Subject: Hand-worked gate valve, DN100 PN16

Hello,

We fit out pump rooms and fire lines, and need a gate valve to isolate DN100 water pipes. We would take 4,000 a year and can pay about 190 euros each, delivered.

It bolts between flanges to EN 1092-2, PN16: 220 mm across, 19 mm thick, raised face 156 mm, eight 19 mm holes on a 180 mm circle, off the centre lines. Face to face is 229 mm, within 2 mm (EN 558 series 3). Flow may come from either side, at up to 16 bar and 70 °C. We test the shell at 24 bar and the shut valve at 17.6 bar. The water carries some sand and scale, and the valve must still shut tight. Open, it must let a 90 mm cleaning pig through.

The valve is always fully open or fully shut, never throttled. Expect one full cycle a week for 20 years, about 1,000 in all. Staff must see from 5 m away which way it stands. Clockwise shuts. One person, using both hands, must close it against full pressure with no more than 300 N a hand and in no more than 30 turns. It must stay where it is left.

Our pipes run side by side at 250 mm centres, with the valves in line and the wheels on top. Leave at least 35 mm between neighbouring wheels for a gloved hand. Nothing may stand more than 550 mm above the pipe axis, open or shut. Please keep the valve under 25 kg, as it is often lifted into place by hand.

The rooms are damp and get hosed down. We can't drain a fire line for a weeping stem, so the stem seal must be renewable with the line full.

Regards,
Purchasing, pipework contracts

---

**What the water and the hands ask for**

At 16 bar a 100 mm bore loads the shut gate with π/4 × 100² × 1.6 = 12.6 kN along the pipe. Closing also has to squeeze the seal and overcome friction. I allow 14 kN of stem thrust for that, an estimate still to be tested. These two forces, and the 24 bar shell test, size almost everything.

**Sealing on sand and scale**

A metal wedge between bronze rings needs a recess in the floor, where sand settles, and machined sloping seats, which the price can hardly carry. I choose an iron wedge covered in EPDM, closing on a flush floor and on seats left as cast. The rubber is 4.2 mm thick at the seats and is squeezed 0.85 mm a face, counting 0.25 mm of epoxy. If a casting's gap comes out 1 mm too wide, 0.85 − 0.5 = 0.35 mm a face remains.

The seats lean 7° each. Centred, the wedge comes free after 0.85 / tan 7° = 7 mm of lift, whereas a parallel gate would rub over the whole stroke. Both sides are alike, so flow direction doesn't matter.

**Showing open from shut**

A stem that stays at one height fits a lower valve, but it needs a separate indicator and keeps its thread in the water. A rising stem is its own indicator. Its tip stands 398 mm above the pipe axis when shut and 500 mm when open, so the 550 mm limit allows it. The wedge nut has 1 mm of play in its slot and the sole starts 0.6 mm below the bore, so the 102 mm stroke lifts the sole 0.4 mm clear of the bore.

The wheel could ride up on the stem, but then the stem would turn in its packing and the wheel would change height. Instead the wheel turns a brass nut held in a yoke, and the stem only slides.

**Thirty turns, and staying put**

The thread is Tr18x4, left-hand so that clockwise shuts. It takes 102 / 4 = 25.5 turns. A 3 mm lead would need 34. A two-start 8 mm lead would be quick, but its 9° lead angle exceeds the greased friction angle of 5.9 to 8.8°, so the wedge could creep. At 4 mm the angle is 4.55°, and it holds.

The stem is 420 stainless. Its 13.3 mm thread relief carries 14,000 / 139 = 101 MPa of compression, and 27 N m of twist adds 16 × 27,000 / (π × 13.3³) = 58 MPa of shear.

**A wheel between its neighbours**

Closing torque is 14 kN × 8 mm × tan(4.55° + 5.9 to 8.8°) = 21 to 27 N m in the thread. The thrust washer under the yoke adds 14 kN × 20 mm × 0.06 to 0.08 = 17 to 22 N m. The total is 37 to 49 N m.

A 210 mm wheel, gripped at mid-rim, 190 mm across, needs at most 49 / 0.19 = 258 N a hand. A 180 mm wheel with the same rim would need 306 N, and a 220 mm wheel would leave only 30 mm to its neighbour.

Both thrust washers are of PTFE-filled bearing laminate, which has no thin lining to lose. If a PTFE-faced bronze washer wore down to its metal, torque would rise to about 68 N m and the force to about 360 N a hand.

**Guiding the wedge under side load**

After about 11 mm of lift the downstream seat lets go, and two guide shoes in body grooves take the water's thrust. Each carries 6.3 kN on about 7.5 × 42 mm, a mean of 20 MPa. Bare iron would scrape the epoxy off the grooves, so the shoes are PA6 caps on iron tongues. The grooves flare at the top to catch the shoes during assembly.

The wedge hangs on a forged brass nut in a rubber-lined T-slot that runs along the pipe, so that it can shift and find its own seat.

**An oblong shell**

The wedge is 134 mm over its shoes but under 50 mm thick. A round chamber would leave little more than 20 mm behind the pipe flanges for bolts and nuts; an oblong one leaves about 60 mm near the upper bolts. Its flat sides bend under pressure, which is one reason for ductile iron; their stress at 24 bar must be worked out before release. The pipe wall is 5.5 mm, with a hoop stress of 2.4 × 50 / 5.5 = 22 MPa at test.

Six M10 screws hold the bonnet. Pressure inside the gasket groove's outer edge, about 10,000 mm², gives 16 kN at 16 bar. With 14 kN from the stem, each screw carries 5 kN on average, or 86 MPa. Polyurethane resin seals the heads against hosing.

**Renewing the stem seal with the line full**

Four graphite packing rings grip the smooth part of the stem. At full lift an O-ring on the wedge nut meets a brass neck bush and shuts the stem passage, so the gland can be lifted and the rings changed. The rings stand on the bonnet's own iron floor, so the gland can't push the bush out.

**Making 4,000 a year**

Body, bonnet, gland, wheel and wedge core are sand cast in ductile iron, which suits this volume and asks for draft, fillets and machining stock. Bonnet and yoke are one casting: a bolted yoke would add a joint and a line-up problem. All but the core get epoxy, 0.25 mm in two passes on the large castings, with threads, bearing faces, press seats and the wheel's hexagon masked.

The rubber is moulded round the core and shoes. The gasket is compression moulded and the shoes are injection moulded. Stem, yoke nut and neck bush are turned. A pressed stainless plate covers the wheel's hub.

The wedge nut and neck bush stand in the water, where ordinary brass can lose zinc. A weakened nut could leave a fire line shut under a raised stem, so both are of dezincification-resistant brass, CW602N, which costs a little more. Hot forging takes away some of that resistance, so the nut is annealed afterwards to restore it, before it is machined.

Screws, studs, washers, nuts, packing, O-ring, cross pin, grease nipple and the slotted wheel nut are bought.

**Putting it together**

1. Press the neck bush into the bonnet from below. Pass the gland, then the yoke nut with its lower washer, in through the yoke window.
2. Screw the wedge nut on the stem, pin it and fit the O-ring. Wind the stem up through bush, gland and yoke nut.
3. Wind in the packing; fit studs, washers and nuts. Slide the wedge on its nut.
4. Lay the gasket in the body, lower the top works with the wedge wound up three turns, tighten the six screws and pot their heads.
5. Fit nipple, upper washer, wheel, plate and wheel nut. Grease, then run the full stroke.

**Check against the brief**

- Face to face 229 mm, flange diameter, raised face and holes: met before coating, which narrows the holes to 18.5 mm; M16 bolts still pass.
- Flange thickness 19 mm: met at the bolts, which bear on 34 mm spot faces cut from behind to 19 mm. The backs keep their casting draft and run from 21.3 mm at the parting to 19 mm at the sides; with 20 mm at the parting, the sides would thin to 17.7 mm.
- 90 mm pig: met; the coated bore is 99.5 mm.
- 16 bar either way, 24 and 17.6 bar tests, sand, 70 °C: to be tested.
- Position seen from 5 m: met; the 102 mm of stem travel spans 1.2° at 5 m, and the eye resolves about 0.02°.
- 30 turns, clockwise to shut: met, 25.5.
- 300 N a hand: 197 to 258 N by calculation. The washers' friction must be shown to stay within 0.08 as they wear. That and the thrust are to be tested.
- Stays where left: met by calculation, while thread friction stays above 0.08.
- 35 mm between wheels: met, about 40 mm.
- 550 mm height: met, 500 mm open.
- 25 kg: estimated at 22.1 kg, to be weighed.
- Stem seal renewed with the line full: to be tested.
- 1,000 cycles in damp rooms: to be tested. The yoke nut's journal and the washers can be greased through the nipple.
- 190 euros: not costed; parts, assembly and delivery have still to be priced at 4,000 a year. As-cast seats, the one-piece bonnet and yoke, and standard bought parts serve it.

Some weak spots stay open. The shoes' load moves to their lower ends as the wedge rises, so the valve must not throttle at high pressure. Every stroke under pressure still passes through this, so the peak pressure on the PA6 at 70 °C has to be calculated; if it is too high, the shoes must grow longer or change material. The yoke nut comes out only once the stem is withdrawn, which means draining the line; the buyer has yet to be asked whether that will do.

design.py (build123d, millimetres) builds the pieces and their assembly, and ends with product, the parts list, where each made piece names the folder of its shop programs. Its other words: bodies: what moves as one, the first standing still; joins: how the copies of a body hold; joints: a tree, each at 0 in the pose drawn; holds_by: the pair that keeps a setting, or hand, or load; stops: copies that meet at the end of a range; couples: gears, screws, belts and cables; order: each copy with the way it comes from, and how far; show: about six seconds of the product at work; stands: false if it is held, hung or bolted down; mounted: what a wall, door or bench holds; in_place: wound, tied or threaded where it sits; yearly: how many are made in a year; spec: the ratings, loads, sizes and flows of such a product; lead: screwed in along its way; tolerances: datums, sizes and fits that matter, by piece.

FILE: design.py
"""Rising-stem gate valve with a rubber-covered wedge, DN100 PN16, drawn shut."""
from math import asin, cos, radians, sin, tan

from build123d import *


DRAFT = 1.2
ON_BASE, ON_EDGE = (Align.CENTER, Align.CENTER, Align.MIN), (Align.CENTER, Align.MIN)

# Body; its origin is where the pipe's axis (Y) crosses the stem's (Z)
LENGTH = 229  # face to face, EN 558 series 3
FLANGE_D, FLANGE_T, FACE_D, FACE_H = 220, 19, 156, 3  # EN 1092-2, DN100 PN16
BOLT_CIRCLE, BOLT_HOLE, BOLTS, BOLT_SEAT_D = 180, 19, 8, 34
RING_DS, RING_W, RING_DEPTH = (112, 126, 140), 6.5, 0.3
BORE, PIPE_D, MOUTH_D, MOUTH_L = 100, 111, 108, 14
CHEST = [(-12, 69, 24, 18), (114, 69, 34, 18)]  # z, half length, half width, corner
JOINT, TOP_T = 119, 18
COVER = (83, 57, 16, 6.5)  # half length, half width, corner, slant
SCREW_AT = [(x, side * y) for x, y in ((-67, 35), (0, 44), (67, 35)) for side in (-1, 1)]
SCREW_D, SCREW_L, SCREW_HOLE, SCREW_SINK, SCREW_HEAD = 10, 30, 11, 17.5, 10  # grade 8.8, 1.5 d deep in the body
GASKET_BENDS = [(side * x, side * y) for side in (1, -1) for x, y in ((63.5, 8.5), (49, 20.5), (-49, 20.5), (-63.5, 8.5))]  # their centres
GASKET_R, GASKET_CORD, GROOVE_W, GROOVE_DEPTH = 12, 4, 5.5, 3
POCKET_X, POCKET_Y, POCKET_R, POCKET_CORNER, WALL = 58, 24, 42, 12, 6
SEAT_Y, SEAT_ANGLE, SEAT_FILLET, SEAT_EDGE = 9, 7, 3, 2
GUIDE_X, GUIDE_W, GUIDE_BOTTOM, GUIDE_CORNER, FLARE_W, FLARE_H = 68, 15.5, -34, 2, 3.5, 12
GUIDE_RIB = [(z, GUIDE_X + WALL - 0.5, 15, 8) for z in (GUIDE_BOTTOM - WALL, CHEST[-1][0])]

# Wedge; its origin is the body's when the valve is shut
STROKE = 102
SIDE_GAP, WEDGE_TOP, WEDGE_CORNER, SQUEEZE = 1.5, 60, 45, 0.6  # the epoxy on the seats adds 0.25 of squeeze
SEAT_RUBBER, SOLE_RUBBER, SKIN, DISH_R, DISH_RIB, WEB = 4.2, 5, 2, 36, 24, 15
LUG = (41, 18, 38, 80)  # half length, half width, bottom, top
SHOE_IN, SHOE_OUT, SHOE_W, SHOE_L, SHOE_Z, SHOE_DRAFT = 55.5, 67, 14, 46, -8, 0.6  # centred on the water's thrust as the wedge unseats
SHOE_WALL, SHOE_BED, SHOE_RIB, SHOE_RIB_PITCH, TONGUE_ROOT = 2, 1, 2.5, 13, 44
BLOCK_Z, BLOCK_W, BLOCK_L, BLOCK_T, BLOCK_H, NECK_D, SLOT_PLAY, FORGE_DRAFT = 61, 52, 39, 7, 22, 28, 1, 3
FOOT_PITCH, FOOT_L, FOOT_PLAIN, FOOT_BEVEL, LEAD_IN_D, LEAD_IN_L, PIN_D, PIN_Z = 1.5, 19, 1.5, 1.2, 18.4, 4, 5, 11.5
ORING_BORE, ORING_CORD, ORING_SEAT_D, ORING_DEPTH = 17, 2.5, 24.5, 2

# Bonnet; its origin is the middle of the joint face
COVER_T, BOSS_D, BOSS_H, SCREW_SEAT, SCALLOP_D = 14, 25, 30, 15, 20.5
DOME = [(10, 73, 41, 28), (36, 69.5, 38.5, 28), (58, 62.5, 36, 27), (78, 50, 32.5, 25)]  # rows as CHEST
VAULT = [(-4, 62, 25.5, 17), (30, 61.5, 26.5, 18), (50, 57, 27, 19), (65, 47, 25, 17)]
DIAMOND_R, EAR_R, EAR_X, BOX_TOP = 27, 10.5, 40, 103
BOX_D, BOX_FLOOR, PACKING_T, PACKINGS = 30.5, 75, 5, 4  # 30 inside its epoxy
FLOOR_T, FLOOR_HOLE = 2.5, 19.5  # the iron floor of the box, which bears the packing
SPREAD = 0.7  # by which the gland swells the packing into stem and box
LEG_W, LEG_IN, LEG_OUT, LEG_TOP, RIB_W, RIB_OUT = 30, 23.5, 31, 210, 7, 33
YOKE_D, YOKE_TOP, YOKE_H, YOKE_BORE, YOKE_EDGE, SPOT_D = 52, 222, 20, 35, 2.5, 46
NIPPLE_D, NIPPLE_L, NIPPLE_Z = 6, 5.5, 215.5  # behind the yoke

# Neck bush; its origin is the middle of the back seat
BACK_SEAT = BLOCK_Z + BLOCK_H + STROKE - JOINT
BUSH_BORE, BUSH_SEAT_D, BUSH_D, BUSH_FLANGE_D, BUSH_FLANGE_T, BUSH_RECESS_D = 18.4, 24, 24.07, 32, 2, 33
BUSH_SEAT_TOP, BUSH_END_GAP = BOX_FLOOR - FLOOR_T, 0.5  # the bush seats on its flange, clear of the floor
BUSH_L, BUSH_BEVEL = BUSH_SEAT_TOP - BUSH_END_GAP - BACK_SEAT, 0.5

# Gland; its origin is the underside of its flange
GLAND_R, GLAND_T, GLAND_GAP, GLAND_BORE, GLAND_HOLE = 20, 12, 8, 19, 9
SPIGOT_D, SPIGOT_L = BOX_D - 1.3, BOX_TOP + GLAND_GAP - BOX_FLOOR - PACKINGS * PACKING_T  # 0.3 of play once both are coated
GLAND_SPOT_D, GLAND_SEAT, STUD_D, STUD_L, STUD_DEPTH = 17, 10.5, 8, 45, 13

# Stem, thread Tr18x4 left-hand (ISO 2904); its origin is level with the seat of the O-ring
STEM_D, LEAD, ROOT_D, NUT_MINOR, NUT_MAJOR, THREAD_TIP, THREAD_ANGLE = 18, 4, 13.5, 14, 18.5, 1.4, 30
STEM_Z, STEM_L, THREAD_L, RELIEF_W, RELIEF_D = BLOCK_Z + BLOCK_H - ORING_DEPTH, 317, 152, 6, 13.3  # lower end of the thread
CENTRE_D, CENTRE_L, CENTRE_SINK = 3, 6, 6.5

# Yoke nut; its origin is the top of its collar
WASHER_D, WASHER_T, END_PLAY = 45, 2, 0.3
COLLAR_D, COLLAR_T, JOURNAL_D, HEX_AF, HEX_L = 44, 6, YOKE_BORE - 0.15, 31, 21.5
JOURNAL_L, SLEEVE_Z = YOKE_H + 2 * WASHER_T + END_PLAY, JOINT + YOKE_TOP - YOKE_H - WASHER_T
TOP_D, TOP_PITCH, SLEEVE_L = 30, 1.5, 63
NUT_THREAD_L, SLEEVE_BORE = 32, 19
GREASE_Z, GREASE_W, GREASE_DEPTH = JOINT + NIPPLE_Z - SLEEVE_Z, 4, 1  # a ring groove that feeds the journal and both washers
NUT_PHASE = (STEM_Z + STEM_L + LEAD / 2 - SLEEVE_Z - SLEEVE_L) % LEAD  # its ridge lies in the stem's groove

# Handwheel; its origin is the underside of the hub
WHEEL_D, RIM_W, RIM_TOP, RIM_H, RIM_EDGE, PADS, PAD_DEPTH, PAD_LIP = 210, 20, 38, 20, 2.5, 6, 1.2, 3
WHEEL_PARTING = RIM_TOP - RIM_H + RIM_EDGE  # flat, so the rim is as deep inside as outside
HUB_D, HUB_H, HUB_AF, WHEEL_TURN = 45, 24, HEX_AF + 0.2, -4
SPOKE_W, SPOKE_BLEND, SPOKE_LINE = 25, 13, [(0, 1), (48, 3.5), (100, -2)]  # its middle line, slightly swept
SPOKE_TOP, SPOKE_BOTTOM = [(15, 20.5), (55, 27.5), (95, 31)], [(15, 9), (55, 16.5), (95, 19)]  # radius, height
FLUTE_R, FLUTE_L, FLUTE_DEPTH, FLUTE_SLOPE = 24, 54, 0.7, 7.5  # the shallow hollow along each spoke
ARROW_R, ARROW = 94, [(-17, 0), (-10, 3), (-10, 0.8), (5, 0.8)]  # half of the arrow that shows the way to shut

# Dished plate and wheel nut
PLATE_D, PLATE_T, PLATE_BEND = 69, 0.8, 2.5
PLATE = [(15.25, 0), (24, 0), (29.5, 3.5), (32.3, 3.5), (35, 2)]  # radius, height of its underside
NUT_D, NUT_H, NUT_CROWN, NUT_BEVEL, NUT_SLOT_W, NUT_SLOT_DEPTH, NUT_TURN = 45, 7, 38, 2, 5, 2, -30  # slotted round nut KM6, ISO 2982


def oblong(half_x, half_y, corner, slant=DRAFT):
    """A long hexagon with round ends, widest at x = 0, where the moulds part."""
    end = half_y - half_x * tan(radians(slant))
    with BuildSketch() as shape:
        Polygon((half_x, end), (0, half_y), (-half_x, end), (-half_x, -end), (0, -half_y), (half_x, -end), align=None)
        fillet([v for v in shape.vertices() if abs(v.X) > 1], corner)
    return shape.sketch


def lofted(rows, slant=DRAFT):
    """A smooth solid through oblongs, one for each row."""
    with BuildPart() as solid:
        for z, *sizes in rows:
            with BuildSketch(Plane.XY.offset(z)):
                add(oblong(*sizes, slant))
        loft()
    return solid.part


def diamond(radius):
    """The outline of a gland flange: a round middle and two ears."""
    angle = asin((radius - EAR_R) / EAR_X)
    x, y = EAR_X + EAR_R / sin(angle), radius / cos(angle)
    with BuildSketch() as shape:
        Polygon((x, 0), (0, y), (-x, 0), (0, -y), align=None)
        fillet([v for v in shape.vertices() if abs(v.Y) > y - 0.01], radius)
        fillet([v for v in shape.vertices() if abs(v.X) > x - 0.01], EAR_R)
    return shape.sketch


def drafted(low, high):
    """A wide slab, from z = low to high at x = 0, that thins toward both ends so that it leaves the sand."""
    drop = 120 * tan(radians(DRAFT))
    with BuildPart() as slab:
        with BuildSketch(Plane.XZ) as section:
            Polygon((0, low), (120, low + drop), (120, high - drop), (0, high), (-120, high - drop), (-120, low + drop), align=None)
            fillet([v for v in section.vertices() if abs(v.X) < 1], 150)
        extrude(amount=120, both=True)
    return slab.part


def seat_y(z):
    """Half the gap between the two seats at height z."""
    return SEAT_Y + (z + BORE / 2) * tan(radians(SEAT_ANGLE))


def trough(half, low, top, corner):
    """An upright outline with a flat floor and two round lower corners."""
    with BuildSketch() as shape:
        with Locations((0, low)):
            Rectangle(2 * half, top - low, align=ON_EDGE)
        fillet(shape.vertices().group_by(Axis.Y)[0], corner)
    return shape.sketch


def gasket_path(grow=0):
    """The middle line of the gasket, or a line so much outside it."""
    with BuildSketch() as shape:
        Polygon(*GASKET_BENDS, align=None)
        offset(amount=GASKET_R + grow)
    return shape.sketch


def body_outside():
    """Chest, top flange, pipe and end flanges as a solid."""
    end = LENGTH / 2
    with BuildPart() as flange:
        with Locations((0, 0, end - FLANGE_T - 3)):
            Cylinder(FLANGE_D / 2, FLANGE_T + 3 - FACE_H, align=ON_BASE)
            Cylinder(FACE_D / 2, FLANGE_T + 3, align=ON_BASE)
        add(drafted(end - FLANGE_T - 2.3, end + 10), mode=Mode.INTERSECT)  # its draft leaves the full thickness at the sides
        fillet([e for e in flange.edges().filter_by_position(Axis.Z, 0, end - FLANGE_T + 2) if e.center().length > end], 2)
    with BuildPart() as body:
        with BuildSketch(Plane.XY.offset(JOINT)):
            add(oblong(*COVER))
        extrude(amount=-TOP_T)
        add(drafted(JOINT - TOP_T, JOINT + 10), mode=Mode.INTERSECT)
        add(lofted(CHEST))
        fillet(body.edges(Select.NEW), 5)
        fillet(body.edges().group_by(Axis.Z)[0], 5)
        add([Rot(angle, 0, 0) * flange.part for angle in (90, -90)])
        with Locations(Plane.XZ * Rot(0, 0, -90)):
            Cylinder(PIPE_D / 2, LENGTH - FLANGE_T)
        fillet(body.edges(Select.NEW), 5)
        with Locations(Plane.XZ * Pos(0, PIPE_D / 2 - 1)):
            Cylinder(1.5, LENGTH - FLANGE_T)  # the bead where the moulds part
        with BuildPart() as belt:  # round the lower half of the pocket
            with BuildSketch(Plane.XZ):
                add(trough(POCKET_X + WALL, -BORE / 2 - WALL - 1, BORE / 2, POCKET_R + WALL + 1))
            extrude(amount=seat_y(CHEST[0][0]) + WALL, both=True)
            fillet(belt.edges().filter_by(Axis.Y, reverse=True).filter_by_position(Axis.Z, -BORE, BORE / 2 - 1), 9)
        with BuildPart() as ribs:  # over the guide grooves
            add(lofted(GUIDE_RIB))
            fillet(ribs.edges().group_by(Axis.Z)[0], 7)
    return body.part


def body_room():
    """The waterway, the tapered pocket of the wedge and its two guide grooves."""
    end, top, low = LENGTH / 2, JOINT + 10, -BORE / 2
    knee = low + (POCKET_Y - SEAT_Y) / tan(radians(SEAT_ANGLE))
    with BuildPart() as taper:
        with BuildSketch(Plane.YZ) as section:
            Polygon((0, low - 5), (seat_y(low - 5), low - 5), (POCKET_Y, knee), (POCKET_Y, top), (0, top), align=None)
            fillet(section.vertices().sort_by_distance((POCKET_Y, knee))[0], 50)
            mirror(about=Plane.YZ)
        extrude(amount=POCKET_X + 5, both=True)
    with BuildPart() as room:
        with BuildSketch(Plane.XZ) as outline:
            add(trough(POCKET_X, low, top, POCKET_R))
        extrude(amount=POCKET_Y + 5, both=True)
        add(taper.part, mode=Mode.INTERSECT)
        fillet(room.edges().filter_by(GeomType.ELLIPSE), SEAT_FILLET)
        with BuildSketch(Plane.XY.offset(top)):
            RectangleRounded(2 * POCKET_X, 2 * POCKET_Y, POCKET_CORNER)
        extrude(amount=low - top - 5, mode=Mode.INTERSECT)
        with BuildSketch() as half:
            Polygon((0, 0), (BORE / 2, 0), (BORE / 2, end - MOUTH_L), (MOUTH_D / 2, end), (0, end), align=None)
            fillet(half.vertices().sort_by_distance((BORE / 2, end - MOUTH_L))[0], 50)
            mirror(about=Plane.XZ)
        revolve(axis=Axis.Y)
        with BuildPart() as lips:  # the rounded edges between the bore and the seats
            add(taper.part)
            Cylinder(BORE / 2, 2 * POCKET_Y + 6, rotation=(90, 0, 0))
            fillet(lips.edges(Select.NEW), SEAT_EDGE)
            with BuildSketch(Plane.XZ):
                add(outline.sketch_local)
                Circle(BORE / 2 + SEAT_EDGE + 1, mode=Mode.INTERSECT)
            extrude(amount=POCKET_Y + 5, both=True, mode=Mode.INTERSECT)
        with BuildPart() as guides:  # flared at the joint, to lead the shoes in
            with BuildSketch(Plane.YZ):
                side, mouth = GUIDE_W / 2, GUIDE_W / 2 + FLARE_W
                right = [(side, GUIDE_BOTTOM), (side, JOINT - FLARE_H), (mouth, JOINT), (mouth, top)]
                Polygon(*right, *[(-y, z) for y, z in right[::-1]], align=None)
            extrude(amount=GUIDE_X, both=True)
            fillet([e for e in guides.edges() if e.center().Z < top - 1 and abs(e.center().X) > 1 or e.center().Z < low / 2], GUIDE_CORNER)
    return room.part


def make_body():
    end = LENGTH / 2
    with BuildPart() as body:
        add(body_outside())
        add(body_room(), mode=Mode.SUBTRACT)
        with BuildSketch(Plane.XZ.offset(end), Plane.XZ.offset(FLANGE_T + 2 - end)):
            with PolarLocations(BOLT_CIRCLE / 2, BOLTS, 180 / BOLTS):
                Circle(BOLT_HOLE / 2)
        extrude(amount=-FLANGE_T - 2, mode=Mode.SUBTRACT)
        with BuildSketch(Plane.XZ.offset(end - FLANGE_T), Plane.XZ.offset(FLANGE_T + 3 - end)):  # spot faces behind the flanges
            with PolarLocations(BOLT_CIRCLE / 2, BOLTS, 180 / BOLTS):
                Circle(BOLT_SEAT_D / 2)
        extrude(amount=-3, mode=Mode.SUBTRACT)
        with BuildSketch():
            for d in RING_DS:  # shallow rings that bite into the pipe's gasket
                Polygon((d / 2, end), (d / 2 + RING_DEPTH, end - RING_DEPTH), (d / 2 + RING_W, end), align=None)
            mirror(about=Plane.XZ)
        revolve(axis=Axis.Y, mode=Mode.SUBTRACT)
        with BuildSketch(Plane.XY.offset(JOINT)):
            add(gasket_path(GROOVE_W / 2))
            add(gasket_path(-GROOVE_W / 2), mode=Mode.SUBTRACT)
        extrude(amount=-GROOVE_DEPTH, mode=Mode.SUBTRACT)
        with Locations([(x, y, JOINT) for x, y in SCREW_AT]):
            Hole(SCREW_D / 2, TOP_T + 3)
    return body.part


def arch(width, out, top):
    """Both legs of the yoke, or their ribs, before the window is cut between them."""
    foot = DOME[-2][0]
    with BuildPart() as legs:
        with BuildSketch(Plane.YZ) as outline:
            with Locations((0, foot)):
                Rectangle(2 * out, top - foot, align=ON_EDGE)
            fillet(outline.vertices().group_by(Axis.Y)[-1], 12)
        extrude(amount=width / 2, both=True, taper=2)
        fillet([e for e in legs.edges() if abs(e.center().X) > width / 2 - 0.1 and e.center().Z > foot + 5], 2)
    return legs.part


def bonnet_outside():
    """Cover, dome, screw bosses, stuffing box and yoke as a solid."""
    foot, under = DOME[-2][0], YOKE_TOP - YOKE_H
    with BuildPart() as bonnet:
        with BuildSketch():
            add(oblong(*COVER))
        extrude(amount=COVER_T)
        fillet(bonnet.edges().group_by(Axis.Z)[-1], 2)
        add(lofted(DOME, 3))
        fillet(bonnet.edges(Select.NEW), 4)
        fillet(bonnet.edges().group_by(Axis.Z)[-1], 12)
        with Locations([(x, y, 1) for x, y in SCREW_AT]):
            Cylinder(BOSS_D / 2, BOSS_H - 1, align=ON_BASE)
        fillet(bonnet.edges(Select.NEW), 3)
        with BuildSketch(Plane.XY.offset(foot)):
            add(diamond(DIAMOND_R))
        extrude(amount=BOX_TOP - foot)
        fillet(bonnet.edges(Select.NEW), 3)
        fillet(bonnet.edges().group_by(Axis.Z)[-1], 3)
        add(drafted(-10, BOX_TOP), mode=Mode.INTERSECT)
        with BuildPart():
            add([arch(LEG_W, LEG_OUT, LEG_TOP), arch(RIB_W, RIB_OUT, LEG_TOP + 2)])
            with BuildSketch(Plane.YZ):
                with Locations((0, BOX_TOP - 4)):
                    RectangleRounded(2 * LEG_IN, under - BOX_TOP + 5, 3, align=ON_EDGE)
            extrude(amount=LEG_W, both=True, taper=-2, mode=Mode.SUBTRACT)
        with Locations([(x, y, BOSS_H) for x, y in SCREW_AT]):  # cast clear of the counterbores
            Cylinder(SCALLOP_D / 2, BOX_TOP, align=ON_BASE, mode=Mode.SUBTRACT)
        with BuildPart() as boss:
            with Locations((0, 0, under - 3)):
                Cylinder(YOKE_D / 2, YOKE_H + 3, align=ON_BASE)
            fillet(boss.edges().sort_by(Axis.Z)[-1], YOKE_EDGE)
            add(drafted(under - 2.5, YOKE_TOP + 10), mode=Mode.INTERSECT)
    return bonnet.part


def bonnet_room():
    """The vault that takes the lifted wedge."""
    with BuildPart() as room:
        add(lofted(VAULT))
        fillet(room.edges().group_by(Axis.Z)[-1], 5)
    return room.part


def make_bonnet():
    with BuildPart() as bonnet:
        add(bonnet_outside())
        add(bonnet_room(), mode=Mode.SUBTRACT)
        Cylinder(BUSH_RECESS_D / 2, BACK_SEAT + BUSH_FLANGE_T, align=ON_BASE, mode=Mode.SUBTRACT)
        Cylinder(BUSH_SEAT_D / 2, BUSH_SEAT_TOP, align=ON_BASE, mode=Mode.SUBTRACT)
        with Locations(Plane((0, YOKE_D / 2, NIPPLE_Z), z_dir=(0, 1, 0))):
            Hole(NIPPLE_D / 2, YOKE_D / 2)
        with Locations((0, 0, YOKE_TOP - YOKE_H - 3)):
            Cylinder(SPOT_D / 2, 3, align=ON_BASE, mode=Mode.SUBTRACT)
            Cylinder(YOKE_BORE / 2, YOKE_H + 3, align=ON_BASE, mode=Mode.SUBTRACT)
        with Locations((0, 0, BOX_TOP)):
            CounterBoreHole(FLOOR_HOLE / 2, BOX_D / 2, BOX_TOP - BOX_FLOOR, BOX_TOP)
            with GridLocations(2 * EAR_X, 0, 2, 1):
                Hole(STUD_D / 2, STUD_DEPTH + 2)
            with Locations(SCREW_AT):
                CounterBoreHole(SCREW_HOLE / 2, SCREW_SINK / 2, BOX_TOP - SCREW_SEAT, BOX_TOP)
    return bonnet.part


def make_neck_bush():
    bore, shank = BUSH_BORE / 2, BUSH_D / 2
    with BuildPart() as bush:
        with BuildSketch(Plane.XZ):
            Polygon((bore, 0), (BUSH_FLANGE_D / 2, 0), (BUSH_FLANGE_D / 2, BUSH_FLANGE_T), (shank, BUSH_FLANGE_T),
                    (shank, BUSH_L - BUSH_BEVEL), (shank - BUSH_BEVEL, BUSH_L), (bore, BUSH_L), align=None)
        revolve()
    return bush.part


def tongue(less, corner, edge, root=TONGUE_ROOT):
    """The guide on the wedge's +X side, so much smaller all round than the outside of its shoe."""
    with BuildPart() as guide:
        with BuildSketch(Plane.YZ.offset(root)):
            with Locations((0, SHOE_Z)):
                RectangleRounded(SHOE_W - 2 * less, SHOE_L - 2 * less, corner)
        extrude(amount=SHOE_OUT - less - root, taper=SHOE_DRAFT)
        fillet(guide.edges().group_by(Axis.X)[-1], edge)
    return guide.part


def gate(seat=0, sole=0, skin=0):
    """The wedge without its tongues, less so much at its seats, at its sole and elsewhere."""
    top, low = WEDGE_TOP - skin, sole - BORE / 2 - SQUEEZE
    with BuildPart() as dishes:
        with BuildSketch() as dish:
            Circle(DISH_R + skin)
            Rectangle(DISH_RIB - 2 * skin, 3 * DISH_R, mode=Mode.SUBTRACT)
            fillet(dish.vertices(), 5 + skin)
        extrude(amount=POCKET_Y - 6, taper=-10)
        fillet(dishes.edges().group_by(Axis.Z)[0], 1 + skin)
    with BuildPart() as wedge:
        with BuildSketch(Plane.XZ) as outline:
            add(trough(POCKET_X - SIDE_GAP - skin, low, top, POCKET_R - SIDE_GAP - skin))
            fillet(outline.vertices().group_by(Axis.Y)[-1], WEDGE_CORNER - skin)
        extrude(amount=POCKET_Y + 5, both=True, taper=DRAFT)
        with BuildSketch(Plane.YZ):
            left = [(seat - SQUEEZE - seat_y(z), z) for z in (top + 2, low - 2)]
            Polygon(*left, *[(-y, z) for y, z in left[::-1]], align=None)
        extrude(amount=POCKET_X + 5, both=True, mode=Mode.INTERSECT)
        fillet([edge for face in wedge.faces().sort_by(SortBy.AREA)[-2:] for edge in face.edges()], SEAT_FILLET - skin / 2)
        x, y, z0, z1 = LUG
        with BuildSketch(Plane.XZ):
            with Locations((0, z0 + skin)):
                RectangleRounded(2 * (x - skin), z1 - z0 - 2 * skin, 6 - skin, align=ON_EDGE)
        extrude(amount=y - skin, both=True, taper=DRAFT)
        for side in (Plane.XZ, Plane.XZ.rotated((0, 0, 180))):
            add(side.offset(WEB / 2 - skin) * dishes.part, mode=Mode.SUBTRACT)
        with BuildSketch(Plane.XZ) as slot:  # the T-slot, in which the wedge nut floats along the pipe
            with Locations((0, BLOCK_Z - skin)):
                RectangleRounded(BLOCK_W + 2 * (SLOT_PLAY + skin), BLOCK_T + SLOT_PLAY + 2 * skin, SLOT_PLAY + skin, align=ON_EDGE)
                Rectangle(NECK_D + 2 * (SLOT_PLAY + skin), BLOCK_H + 5, align=ON_EDGE)
            fillet(slot.vertices().filter_by_position(Axis.Y, BLOCK_Z + BLOCK_T, z1).group_by(lambda v: abs(v.X))[0], 1.5)
        extrude(amount=POCKET_Y, both=True, taper=-DRAFT if skin else 0, mode=Mode.SUBTRACT)  # its rubber lining is flat
    return wedge.part


def both_sides(shape):
    return [shape, Rot(0, 0, 180) * shape]

def iron_tongue():
    return tongue(SHOE_WALL + SHOE_BED, 3.5, 2)


def rubber_tongue():
    return tongue(SHOE_WALL / 2, 3, 2)


def shoe_outside():
    return tongue(0, 2, 1.5, SHOE_IN)


def make_wedge_core():
    with BuildPart() as core:
        add(gate(SEAT_RUBBER, SOLE_RUBBER, SKIN))
        add(both_sides(iron_tongue()))
    return core.part

def make_guide_shoe():
    """A cap whose ribs sit on the iron tongue; rubber fills the beds between them and bonds it."""
    with BuildPart() as shoe:
        add(shoe_outside())
        with BuildPart(mode=Mode.SUBTRACT):
            add(tongue(SHOE_WALL, 2.5, 2))
            with BuildSketch(Plane.YZ.offset(SHOE_OUT) * Pos(0, SHOE_Z)):
                Rectangle(SHOE_RIB, SHOE_L)
                with GridLocations(0, SHOE_RIB_PITCH, 1, 3):
                    Rectangle(SHOE_W, SHOE_RIB)
            extrude(amount=TONGUE_ROOT - SHOE_OUT, taper=SHOE_DRAFT, mode=Mode.SUBTRACT)
        add(iron_tongue(), mode=Mode.SUBTRACT)
    return shoe.part


def wedge_outside():
    """The finished wedge with its shoes, as a solid."""
    with BuildPart() as wedge:
        add(gate())
        add(both_sides(rubber_tongue()) + both_sides(shoe_outside()))
    return wedge.part


def make_wedge_rubber():
    with BuildPart() as rubber:
        add(gate())
        add(both_sides(rubber_tongue()))
        add(make_wedge_core(), mode=Mode.SUBTRACT)
        add(both_sides(make_guide_shoe()), mode=Mode.SUBTRACT)
    return rubber.part


def nut_plate():
    """The forged plate of the wedge nut, its edges rounded to spare the rubber."""
    with BuildPart() as plate:
        with BuildSketch(Plane.XY.offset(BLOCK_T / 2)):
            RectangleRounded(BLOCK_W, BLOCK_L, 3)
        extrude(amount=BLOCK_T / 2, both=True, taper=FORGE_DRAFT)
        fillet(plate.edges().group_by(Axis.Z)[0] + plate.edges().group_by(Axis.Z)[-1], 1.5)
    return plate.part


def make_wedge_nut():
    with BuildPart() as nut:
        add(nut_plate())
        Cylinder(NECK_D / 2, BLOCK_H, align=ON_BASE)
        with Locations((0, 0, BLOCK_H)):
            CounterBoreHole(STEM_D / 2, ORING_SEAT_D / 2, ORING_DEPTH)
            Hole(LEAD_IN_D / 2, ORING_DEPTH + LEAD_IN_L)
        with Locations((0, 0, PIN_Z)):
            Cylinder(PIN_D / 2, BLOCK_W, rotation=(0, 90, 0), mode=Mode.SUBTRACT)
    return nut.part


def thread_groove(root, crest, last, turns):
    """The turns of a left-hand trapezoidal groove, downward from where its middle crosses +X at z = last."""
    over = crest + (0.3 if crest > root else -0.3)
    mouth = THREAD_TIP / 2 + abs(over - root) * tan(radians(THREAD_ANGLE / 2))
    with BuildPart() as turn:
        with BuildLine():
            Helix(LEAD, LEAD, root, lefthand=True)
        with BuildSketch(Plane.XZ):
            Polygon((root, -THREAD_TIP / 2), (over, -mouth), (over, mouth), (root, THREAD_TIP / 2), align=None)
        sweep(is_frenet=True)
    return [Pos(0, 0, last - n * LEAD) * turn.part for n in range(turns)]


def make_stem():
    r, relief, start = STEM_D / 2, RELIEF_D / 2, STEM_L - THREAD_L
    with BuildPart() as stem:
        with BuildSketch(Plane.XZ):
            Polygon((0, -FOOT_L), (r - FOOT_BEVEL, -FOOT_L), (r, FOOT_BEVEL - FOOT_L), (r, start - RELIEF_W - 1), (r - 1, start - RELIEF_W),
                    (relief, start - RELIEF_W), (relief, start), (r, start), (r, STEM_L - 1), (r - 1, STEM_L),
                    (CENTRE_SINK / 2, STEM_L), (CENTRE_D / 2, STEM_L - 3), (CENTRE_D / 2, STEM_L - CENTRE_L), (0, STEM_L - CENTRE_L), align=None)
        revolve()
        with Locations((0, 0, PIN_Z + BLOCK_Z - STEM_Z)):
            Cylinder(PIN_D / 2, NECK_D, rotation=(0, 90, 0), mode=Mode.SUBTRACT)
        for turn in thread_groove(ROOT_D / 2, r, STEM_L, THREAD_L // LEAD + 2):
            add(turn, mode=Mode.SUBTRACT)
    return stem.part


def make_yoke_nut():
    start = SLEEVE_L - NUT_THREAD_L
    with BuildPart() as nut:
        with BuildSketch(Plane.XZ):
            Polygon((SLEEVE_BORE / 2, -COLLAR_T), (COLLAR_D / 2, -COLLAR_T), (COLLAR_D / 2, 0), (JOURNAL_D / 2, 0), (JOURNAL_D / 2, JOURNAL_L + HEX_L - 1),
                    (JOURNAL_D / 2 - 1, JOURNAL_L + HEX_L), (TOP_D / 2, JOURNAL_L + HEX_L), (TOP_D / 2, SLEEVE_L - 1), (TOP_D / 2 - 1, SLEEVE_L),
                    (NUT_MINOR / 2, SLEEVE_L), (NUT_MINOR / 2, start), (SLEEVE_BORE / 2, start), align=None)
            with Locations((JOURNAL_D / 2, GREASE_Z)):
                Rectangle(2 * GREASE_DEPTH, GREASE_W, mode=Mode.SUBTRACT)
        revolve()
        with BuildSketch(Plane.XY.offset(JOURNAL_L)):
            Circle(COLLAR_D / 2)
            RegularPolygon(HEX_AF / 2, 6, major_radius=False, mode=Mode.SUBTRACT)
        extrude(amount=HEX_L, mode=Mode.SUBTRACT)
        for turn in thread_groove(NUT_MAJOR / 2, NUT_MINOR / 2, SLEEVE_L + NUT_PHASE, NUT_THREAD_L // LEAD + 3):
            add(turn, mode=Mode.SUBTRACT)
    return nut.part


def wheel_casting():
    """Rim, hub and spokes, before the hub is pierced."""
    outer, inner, low = WHEEL_D / 2, WHEEL_D / 2 - RIM_W, RIM_TOP - RIM_H
    with BuildPart() as wheel:
        with BuildSketch(Plane.YZ):
            with BuildLine():
                for rows in (SPOKE_TOP, SPOKE_BOTTOM):
                    ThreePointArc(*rows)
                for end in (0, -1):
                    Line(SPOKE_TOP[end], SPOKE_BOTTOM[end])
            make_face()
        revolve()
        with BuildSketch() as windows:
            Circle(inner + 3)
            Circle(HUB_D / 2 - 3, mode=Mode.SUBTRACT)
            with PolarLocations(0, 3, 90):
                SlotArc(Edge.make_three_point_arc(*SPOKE_LINE), SPOKE_W, mode=Mode.SUBTRACT)
            fillet([v for v in windows.vertices() if v.center().length > inner], SPOKE_BLEND)
            fillet([v for v in windows.vertices() if v.center().length < HUB_D / 2], 5)
        extrude(amount=RIM_TOP, mode=Mode.SUBTRACT)
        fillet([edge for face in wheel.faces() for wire in face.inner_wires() if wire.length > WHEEL_D for edge in wire.edges()], RIM_EDGE)
        with BuildSketch(Plane.XZ) as rim:
            Polygon((inner, low), (outer, low), (outer - 0.7, RIM_TOP), (inner + 0.7, RIM_TOP), align=None)
            fillet(rim.vertices(), RIM_EDGE)
            Polygon((0, 0), (HUB_D / 2 - 0.5, 0), (HUB_D / 2, WHEEL_PARTING), (HUB_D / 2 - 0.1, HUB_H), (0, HUB_H), align=None)
        revolve()
        with BuildSketch(Plane.XY.offset(RIM_TOP - PAD_DEPTH)):  # the hollows between the pads of the rim
            half = outer * tan(radians(90 / PADS)) - 1
            with PolarLocations(0, PADS):
                Polygon((5, 0), (outer, -half), (outer, half), align=None)
            Circle(outer - PAD_LIP - 2, mode=Mode.INTERSECT)
        extrude(amount=PAD_DEPTH + 0.2, taper=-55, mode=Mode.SUBTRACT)
        with BuildSketch(Plane.XY.offset(RIM_TOP - PAD_DEPTH)):
            with Locations((0, -ARROW_R)):
                Polygon(*ARROW, *[(x, -y) for x, y in ARROW[:0:-1]], align=None)
        extrude(amount=PAD_DEPTH + 0.2, taper=-30, mode=Mode.SUBTRACT)
        radius, height = SPOKE_TOP[1]
        with PolarLocations(0, 3, 90):
            with Locations(Pos(radius, SPOKE_LINE[1][1] - 1, height) * Rot(0, -FLUTE_SLOPE, 0) * Pos(0, 0, FLUTE_R - FLUTE_DEPTH)):
                Cylinder(FLUTE_R, FLUTE_L, rotation=(0, 90, 0), mode=Mode.SUBTRACT)
    return wheel.part


def make_handwheel():
    with BuildPart() as wheel:
        add(wheel_casting())
        with BuildSketch():
            RegularPolygon(HUB_AF / 2, 6, major_radius=False)
        extrude(amount=HUB_H, mode=Mode.SUBTRACT)
    return wheel.part


def gland_flange():
    with BuildPart() as flange:
        with BuildSketch():
            add(diamond(GLAND_R))
        extrude(amount=GLAND_T, taper=2)
        fillet(flange.edges().group_by(Axis.Z)[-1], 1.5)
    return flange.part


def make_gland():
    with BuildPart() as gland:
        add(gland_flange())
        with Locations((0, 0, -SPIGOT_L)):
            Cylinder(SPIGOT_D / 2, SPIGOT_L, align=ON_BASE)
        with Locations((0, 0, GLAND_T)):
            Hole(GLAND_BORE / 2)
            with GridLocations(2 * EAR_X, 0, 2, 1):
                CounterBoreHole(GLAND_HOLE / 2, GLAND_SPOT_D / 2, GLAND_T - GLAND_SEAT)
    return gland.part


def make_gasket():
    with BuildPart() as gasket:
        with BuildSketch(Plane.YZ):
            with Locations((GASKET_BENDS[1][1] + GASKET_R, 0)):
                Circle(GASKET_CORD / 2)
        sweep(path=gasket_path().wire())
    return gasket.part


def make_dished_plate():
    with BuildPart() as plate:
        with BuildSketch(Plane.XZ):
            with BuildLine():
                FilletPolyline(*PLATE, radius=PLATE_BEND)
                offset(amount=PLATE_T, side=Side.LEFT)
            make_face()
            Rectangle(PLATE_D, PLATE_D, mode=Mode.INTERSECT)
        revolve()
    return plate.part


# Bought parts

def ring(bore, outside, thickness):
    with BuildPart() as part:
        Cylinder(outside / 2, thickness, align=ON_BASE)
        Hole(bore / 2)
    return part.part


def make_wheel_nut():
    with BuildPart() as nut:
        Cylinder(NUT_D / 2, NUT_H, align=ON_BASE)
        chamfer(nut.edges().sort_by(Axis.Z)[-1], NUT_BEVEL, (NUT_D - NUT_CROWN) / 2, reference=nut.faces().filter_by(GeomType.CYLINDER)[0])
        Hole(TOP_D / 2)
        with PolarLocations(NUT_D / 2, 4):
            Box(2 * NUT_SLOT_DEPTH, NUT_SLOT_W, 2 * NUT_H, mode=Mode.SUBTRACT)
    return nut.part


def make_grease_nipple():
    with BuildPart() as nipple:
        with BuildSketch():
            RegularPolygon(3.5, 6, major_radius=False, rotation=30)
        extrude(amount=3)
        with BuildSketch(Plane.XZ):
            r = NIPPLE_D / 2
            Polygon((0, -NIPPLE_L), (r - 0.6, -NIPPLE_L), (r, 0.6 - NIPPLE_L), (r, 3), (2.45, 4.4), (2.45, 5.8),
                    (3.25, 6.8), (3.25, 7.9), (1.6, 10.5), (1, 10.5), (1, 10), (0, 10), align=None)
        revolve()
        with Locations((0, 0, 9.6)):
            Sphere(0.9)
        with Locations((0, 0, 3)):
            Hole(1.25, NIPPLE_L + 3)
    return nipple.part


def make_bonnet_screw():
    with BuildPart() as screw:
        Cylinder(8, SCREW_HEAD, align=ON_BASE)
        chamfer(screw.edges().sort_by(Axis.Z)[-1], 0.9)
        with Locations((0, 0, -SCREW_L)):
            Cylinder(SCREW_D / 2, SCREW_L, align=ON_BASE)
        with BuildSketch(Plane.XY.offset(SCREW_HEAD)):
            RegularPolygon(4, 6, major_radius=False)
        extrude(amount=-5.5, mode=Mode.SUBTRACT)
    return screw.part


def make_screw_cap():
    # resin that seals the head in its boss; what runs into the socket and round the head is left out
    edge = BOSS_H - SCREW_SEAT - SCREW_HEAD - 0.5
    with BuildPart() as cap:
        with BuildSketch(Plane.XZ):
            with BuildLine():
                Polyline((0, edge + 2), (0, 0), (SCREW_SINK / 2, 0), (SCREW_SINK / 2, edge))
                TangentArc((0, edge + 2), (SCREW_SINK / 2, edge), tangent=(1, 0))
            make_face()
        revolve()
    return cap.part


def make_gland_nut():
    with BuildPart() as nut:
        with BuildSketch():
            RegularPolygon(6.5, 6, major_radius=False)
            Circle(STUD_D / 2, mode=Mode.SUBTRACT)
        extrude(amount=6.8)
    return nut.part


AXIS_Z = FLANGE_D / 2
COVER_Z = AXIS_Z + JOINT
GLAND_Z = COVER_Z + BOX_TOP + GLAND_GAP
HUB_Z = AXIS_Z + SLEEVE_Z + JOURNAL_L

if __name__ == "__main__":
    turned, ears = Rot(0, 0, WHEEL_TURN), (-EAR_X, EAR_X)
    screw, cap, nut, washer = make_bonnet_screw(), make_screw_cap(), make_gland_nut(), ring(8.4, 16, 1.6)
    stud = Cylinder(STUD_D / 2, STUD_L, align=(Align.CENTER, Align.CENTER, Align.MAX))
    packing, thrust = ring(STEM_D - SPREAD, BOX_D + SPREAD, PACKING_T), ring(YOKE_BORE, WASHER_D, WASHER_T)
    assembly = Compound(children=[
        Pos(0, 0, AXIS_Z) * make_body(),  # Body-1
        Pos(0, 0, COVER_Z - GROOVE_DEPTH + GASKET_CORD / 2) * make_gasket(),  # Gasket-1
        Pos(0, 0, COVER_Z) * make_bonnet(),  # Bonnet-1
        *[Pos(x, y, COVER_Z + SCREW_SEAT) * screw for x, y in SCREW_AT],  # Bonnet screw
        *[Pos(x, y, COVER_Z + SCREW_SEAT + SCREW_HEAD) * cap for x, y in SCREW_AT],  # Screw cap
        Pos(0, 0, COVER_Z + BACK_SEAT) * make_neck_bush(),  # Neck bush-1
        Pos(0, YOKE_D / 2, COVER_Z + NIPPLE_Z) * Rot(-90, 0, 0) * make_grease_nipple(),  # Grease nipple-1
        *[Pos(0, 0, COVER_Z + BOX_FLOOR + n * PACKING_T) * packing for n in range(PACKINGS)],  # Packing ring
        Pos(0, 0, GLAND_Z) * make_gland(),  # Gland-1
        *[Pos(x, 0, COVER_Z + BOX_TOP - STUD_DEPTH + STUD_L) * stud for x in ears],  # Gland stud
        *[Pos(x, 0, GLAND_Z + GLAND_SEAT) * washer for x in ears],  # Gland washer
        *[Pos(x, 0, GLAND_Z + GLAND_SEAT + 1.6) * nut for x in ears],  # Gland nut
        Pos(0, 0, AXIS_Z) * make_wedge_core(),  # Wedge core-1
        *[Pos(0, 0, AXIS_Z) * shoe for shoe in both_sides(make_guide_shoe())],  # Guide shoe
        Pos(0, 0, AXIS_Z) * make_wedge_rubber(),  # Wedge rubber-1
        Pos(0, 0, AXIS_Z + BLOCK_Z) * make_wedge_nut(),  # Wedge nut-1
        Pos(-NECK_D / 2, 0, AXIS_Z + BLOCK_Z + PIN_Z) * Rot(0, 90, 0) * Cylinder(PIN_D / 2, NECK_D, align=ON_BASE),  # Cross pin-1
        Pos(0, 0, AXIS_Z + STEM_Z + ORING_CORD / 2) * Torus((ORING_BORE + ORING_CORD) / 2, ORING_CORD / 2),  # Back seat O-ring-1
        Pos(0, 0, AXIS_Z + STEM_Z) * make_stem(),  # Stem-1
        Pos(0, 0, AXIS_Z + SLEEVE_Z) * turned * make_yoke_nut(),  # Yoke nut-1
        *[Pos(0, 0, z) * thrust for z in (AXIS_Z + SLEEVE_Z, COVER_Z + YOKE_TOP)],  # Thrust washer
        Pos(0, 0, HUB_Z) * turned * make_handwheel(),  # Handwheel-1
        Pos(0, 0, HUB_Z + HUB_H) * make_dished_plate(),  # Dished plate-1
        Pos(0, 0, HUB_Z + HUB_H + PLATE_T) * Rot(0, 0, NUT_TURN) * make_wheel_nut(),  # Wheel nut-1
    ])


def copies(piece, count):
    return [f"{piece}-{n + 1}" for n in range(count)]


def thread(male, d, pitch, z0, z1, x=0):
    return {"male": male, "d": d, "pitch": pitch, "from": [x, 0, z0], "to": [x, 0, z1]}


IRON, BLUE = "ductile iron", "#1d4fdc paint"  # EN-GJS-500-7 under epoxy powder
UP, DOWN, OPEN, SHOES = [0, 0, 1], [0, 0, -1], 360 * STROKE / LEAD, copies("Guide shoe", 2)
product = {
    "name": "Rising-stem gate valve DN100 PN16",
    "yearly": 4000,
    "pieces": {
        "Body": {"folder": "body", "material": IRON, "finish": BLUE},
        "Bonnet": {"folder": "bonnet", "material": IRON, "finish": BLUE,
                   "threads": [thread(False, STUD_D, 1.25, BOX_TOP, BOX_TOP - STUD_DEPTH - 2, x) for x in (-EAR_X, EAR_X)]},
        "Neck bush": {"folder": "neck_bush", "material": "brass CW602N", "finish": "brass"},
        "Gland": {"folder": "gland", "material": IRON, "finish": BLUE},
        "Handwheel": {"folder": "handwheel", "material": IRON, "finish": BLUE},
        "Wedge core": {"folder": "wedge_core", "material": IRON, "finish": "black paint"},
        "Guide shoe": {"folder": "guide_shoe", "material": "PA6", "finish": "white plastic"},
        "Wedge rubber": {"folder": "wedge_rubber", "material": "rubber EPDM", "finish": "black rubber"},
        "Gasket": {"folder": "gasket", "material": "rubber EPDM", "finish": "black rubber"},
        "Wedge nut": {"folder": "wedge_nut", "material": "brass CW602N", "finish": "brass", "threads": [thread(False, STEM_D, FOOT_PITCH, 0, BLOCK_H - ORING_DEPTH - LEAD_IN_L)]},
        "Stem": {"folder": "stem", "material": "stainless steel 420", "finish": "#5a5450", "threads": [thread(True, STEM_D, FOOT_PITCH, -FOOT_L, -FOOT_PLAIN)]},
        "Yoke nut": {"folder": "yoke_nut", "material": "brass CW617N", "finish": "#57514a", "threads": [thread(True, TOP_D, TOP_PITCH, JOURNAL_L + HUB_H, SLEEVE_L)]},
        "Dished plate": {"folder": "dished_plate", "material": "stainless steel 304", "finish": "#8a8c8e"},
        "Wheel nut": {"bought": "slotted round nut KM6, M30x1.5, ISO 2982", "material": "zinc steel", "finish": "zinc steel", "grams": 43,
                      "threads": [thread(False, TOP_D, TOP_PITCH, 0, NUT_H)]},
        "Grease nipple": {"bought": "grease nipple M6, DIN 71412 A, straight", "material": "zinc steel", "finish": "zinc steel", "grams": 3,
                          "threads": [thread(True, NIPPLE_D, 1, -NIPPLE_L, 0)]},
        "Bonnet screw": {"bought": f"ISO4762 M{SCREW_D}x{SCREW_L}", "finish": "zinc steel"},
        # cures in the boss at room temperature and does not melt; soft enough to be picked out for service
        "Screw cap": {"bought": "black two-part polyurethane potting resin, Shore A 70, for 120 C, poured over the head", "material": "polyurethane resin",
                      "finish": "black plastic", "grams": 1.5},
        "Gland stud": {"bought": f"ROD M{STUD_D}x{STUD_L}", "finish": "stainless steel"},
        "Gland washer": {"bought": f"ISO7089 M{STUD_D}", "finish": "stainless steel"},
        "Gland nut": {"bought": f"ISO4032 M{STUD_D}", "material": "brass CW617N", "finish": "brass"},
        "Cross pin": {"bought": f"grooved pin {PIN_D} x {NECK_D}, ISO 8740", "material": "stainless steel 303", "finish": "stainless steel", "grams": 4},
        "Back seat O-ring": {"bought": f"ORING {ORING_BORE}x{ORING_CORD}", "material": "rubber EPDM"},
        # a braid of 6 mm square, drawn as the gland has pressed it
        "Packing ring": {"bought": "gland packing 18 x 30, cut from braided graphite cord", "material": "graphite cord", "finish": "dark grey", "grams": 3},
        "Thrust washer": {"bought": "thrust washer 35 x 45 x 2, PTFE-filled polyester bearing laminate", "material": "polyester laminate", "finish": "dark grey", "grams": 1.6},
    },
    # the wedge floats 1 mm on its nut and does not move quite as one with the stem
    "bodies": {"frame": ["Body-1"],
               "wheel": ["Yoke nut-1", "Handwheel-1", "Dished plate-1", "Wheel nut-1"],
               "gate": ["Stem-1", "Wedge nut-1", "Cross pin-1", "Back seat O-ring-1", "Wedge core-1", "Wedge rubber-1", *SHOES]},
    "joins": [*[["Wedge rubber-1", insert, "overmould"] for insert in ("Wedge core-1", *SHOES)],
              ["Cross pin-1", "Stem-1", "press"], ["Neck bush-1", "Bonnet-1", "press"],
              # thread lock, which a spanner undoes
              ["Wheel nut-1", "Yoke nut-1", "glue"], ["Wedge nut-1", "Stem-1", "glue"], *[[stud, "Bonnet-1", "glue"] for stud in copies("Gland stud", 2)],
              # the polyurethane bonds to the degreased epoxy of its boss
              *[[cap, "Bonnet-1", "glue"] for cap in copies("Screw cap", len(SCREW_AT))]],
    "joints": [{"name": "wheel", "type": "hinge", "on": "frame", "moves": "wheel", "at": [0, 0, HUB_Z], "axis": UP, "range": [0, OPEN],
                "holds_by": ["Yoke nut-1", "Stem-1"]},  # a lead angle of 4.5 degrees locks itself
               {"name": "lift", "type": "slide", "on": "frame", "moves": "gate", "at": [0, 0, AXIS_Z], "axis": UP, "range": [0, STROKE]}],
    "couples": [{"follows": "lift", "drive": "wheel", "ratio": LEAD / 360, "between": ["Stem-1", "Yoke nut-1"], "left": True}],
    "stops": [{"joint": "lift", "at": 0, "between": ["Wedge rubber-1", "Body-1"]},
              {"joint": "lift", "at": STROKE, "between": ["Wedge nut-1", "Neck bush-1"]}],
    "order": [
        {"put": ["Body-1"]},
        {"put": ["Gasket-1"], "from": UP, "travel": 20},
        {"group": "top", "steps": [
            {"put": ["Bonnet-1"]},
            {"put": ["Neck bush-1"], "from": DOWN, "travel": 90},
            {"put": ["Gland-1"], "path": [[0, 0, 40], [140, 0, 0]]},
            {"group": "sleeve", "steps": [{"put": ["Yoke nut-1"]}, {"put": ["Thrust washer-1"], "from": UP, "travel": 70}]},
            {"put": ["@sleeve"], "path": [[0, 0, -SLEEVE_L - 3], [110, 0, 0]]},  # journal, washer and thread greased
            {"group": "spindle", "steps": [
                {"put": ["Stem-1"]},
                {"put": ["Wedge nut-1"], "from": DOWN, "travel": 30},  # then drilled and reamed with the stem
                {"put": ["Cross pin-1"], "from": [1, 0, 0], "travel": 40},
                {"put": ["Back seat O-ring-1"], "from": UP, "travel": STEM_L + 5}]},  # over a fitting sleeve
            {"put": ["@spindle"], "from": DOWN, "travel": 300, "lead": -LEAD, "at": [0, 0, HUB_Z]},
            # with the gland lifted, each length of braid is wound round the plain stem and tamped, its cut a quarter turn from the last
            *[{"put": [name], "in_place": "wound"} for name in copies("Packing ring", PACKINGS)],
            {"put": copies("Gland stud", 2), "from": UP, "travel": 160},
            {"put": copies("Gland washer", 2), "from": UP, "travel": 130},
            {"put": copies("Gland nut", 2), "from": UP, "travel": 130},
            {"group": "wedge", "steps": [
                {"put": ["Wedge core-1"]},
                *[{"put": [shoe], "from": [side, 0, 0], "travel": 20} for shoe, side in zip(SHOES, (1, -1))],
                {"put": ["Wedge rubber-1"], "in_place": "poured"}]},
            {"put": ["@wedge"], "from": [0, -1, 0], "travel": 60}]},
        {"put": ["@top"], "from": UP, "travel": 190},  # the wedge is wound up three turns until the screws are tight
        {"put": copies("Bonnet screw", len(SCREW_AT)), "from": UP, "travel": 300},
        {"put": copies("Screw cap", len(SCREW_AT)), "in_place": "poured"},
        {"put": ["Grease nipple-1"], "from": [0, 1, 0], "travel": 30},
        {"put": ["Thrust washer-2"], "from": UP, "travel": 70},  # greased; the nipple is charged once the wheel is on
        {"put": ["Handwheel-1"], "from": UP, "travel": 70},
        {"put": ["Dished plate-1"], "from": UP, "travel": 40},
        {"put": ["Wheel nut-1"], "from": UP, "travel": 40}],

    "show": [{"move": {"wheel": OPEN}, "seconds": 4, "steady": True}, {"move": {"wheel": 0}, "seconds": 4, "steady": True}],
    "tolerances": {"together": [["Stem", "Wedge nut"]]},
    "stands": False,
    "mounted": ["Body-1"],

    "spec": {"mates": [["Body-1", "PCD 180"]],
             "flows": [{"of": "water", "bar": 16, "in": [0, 5 - LENGTH / 2, AXIS_Z], "out": [0, LENGTH / 2 - 5, AXIS_Z],
                        "open": {"wheel": OPEN}, "shut": {"wheel": 0}, "bore": BORE}],
             "loads": [{"in": "Body-1", "bar": 24}, {"in": "Bonnet-1", "bar": 24}, {"joint": "wheel", "newton_metres": 100}],
             "work": [{"drive": "wheel", "by": "arm", "out": "lift", "travel": STROKE, "newtons": 14000}]},  # seating at 16 bar; running takes about 3 kN
}
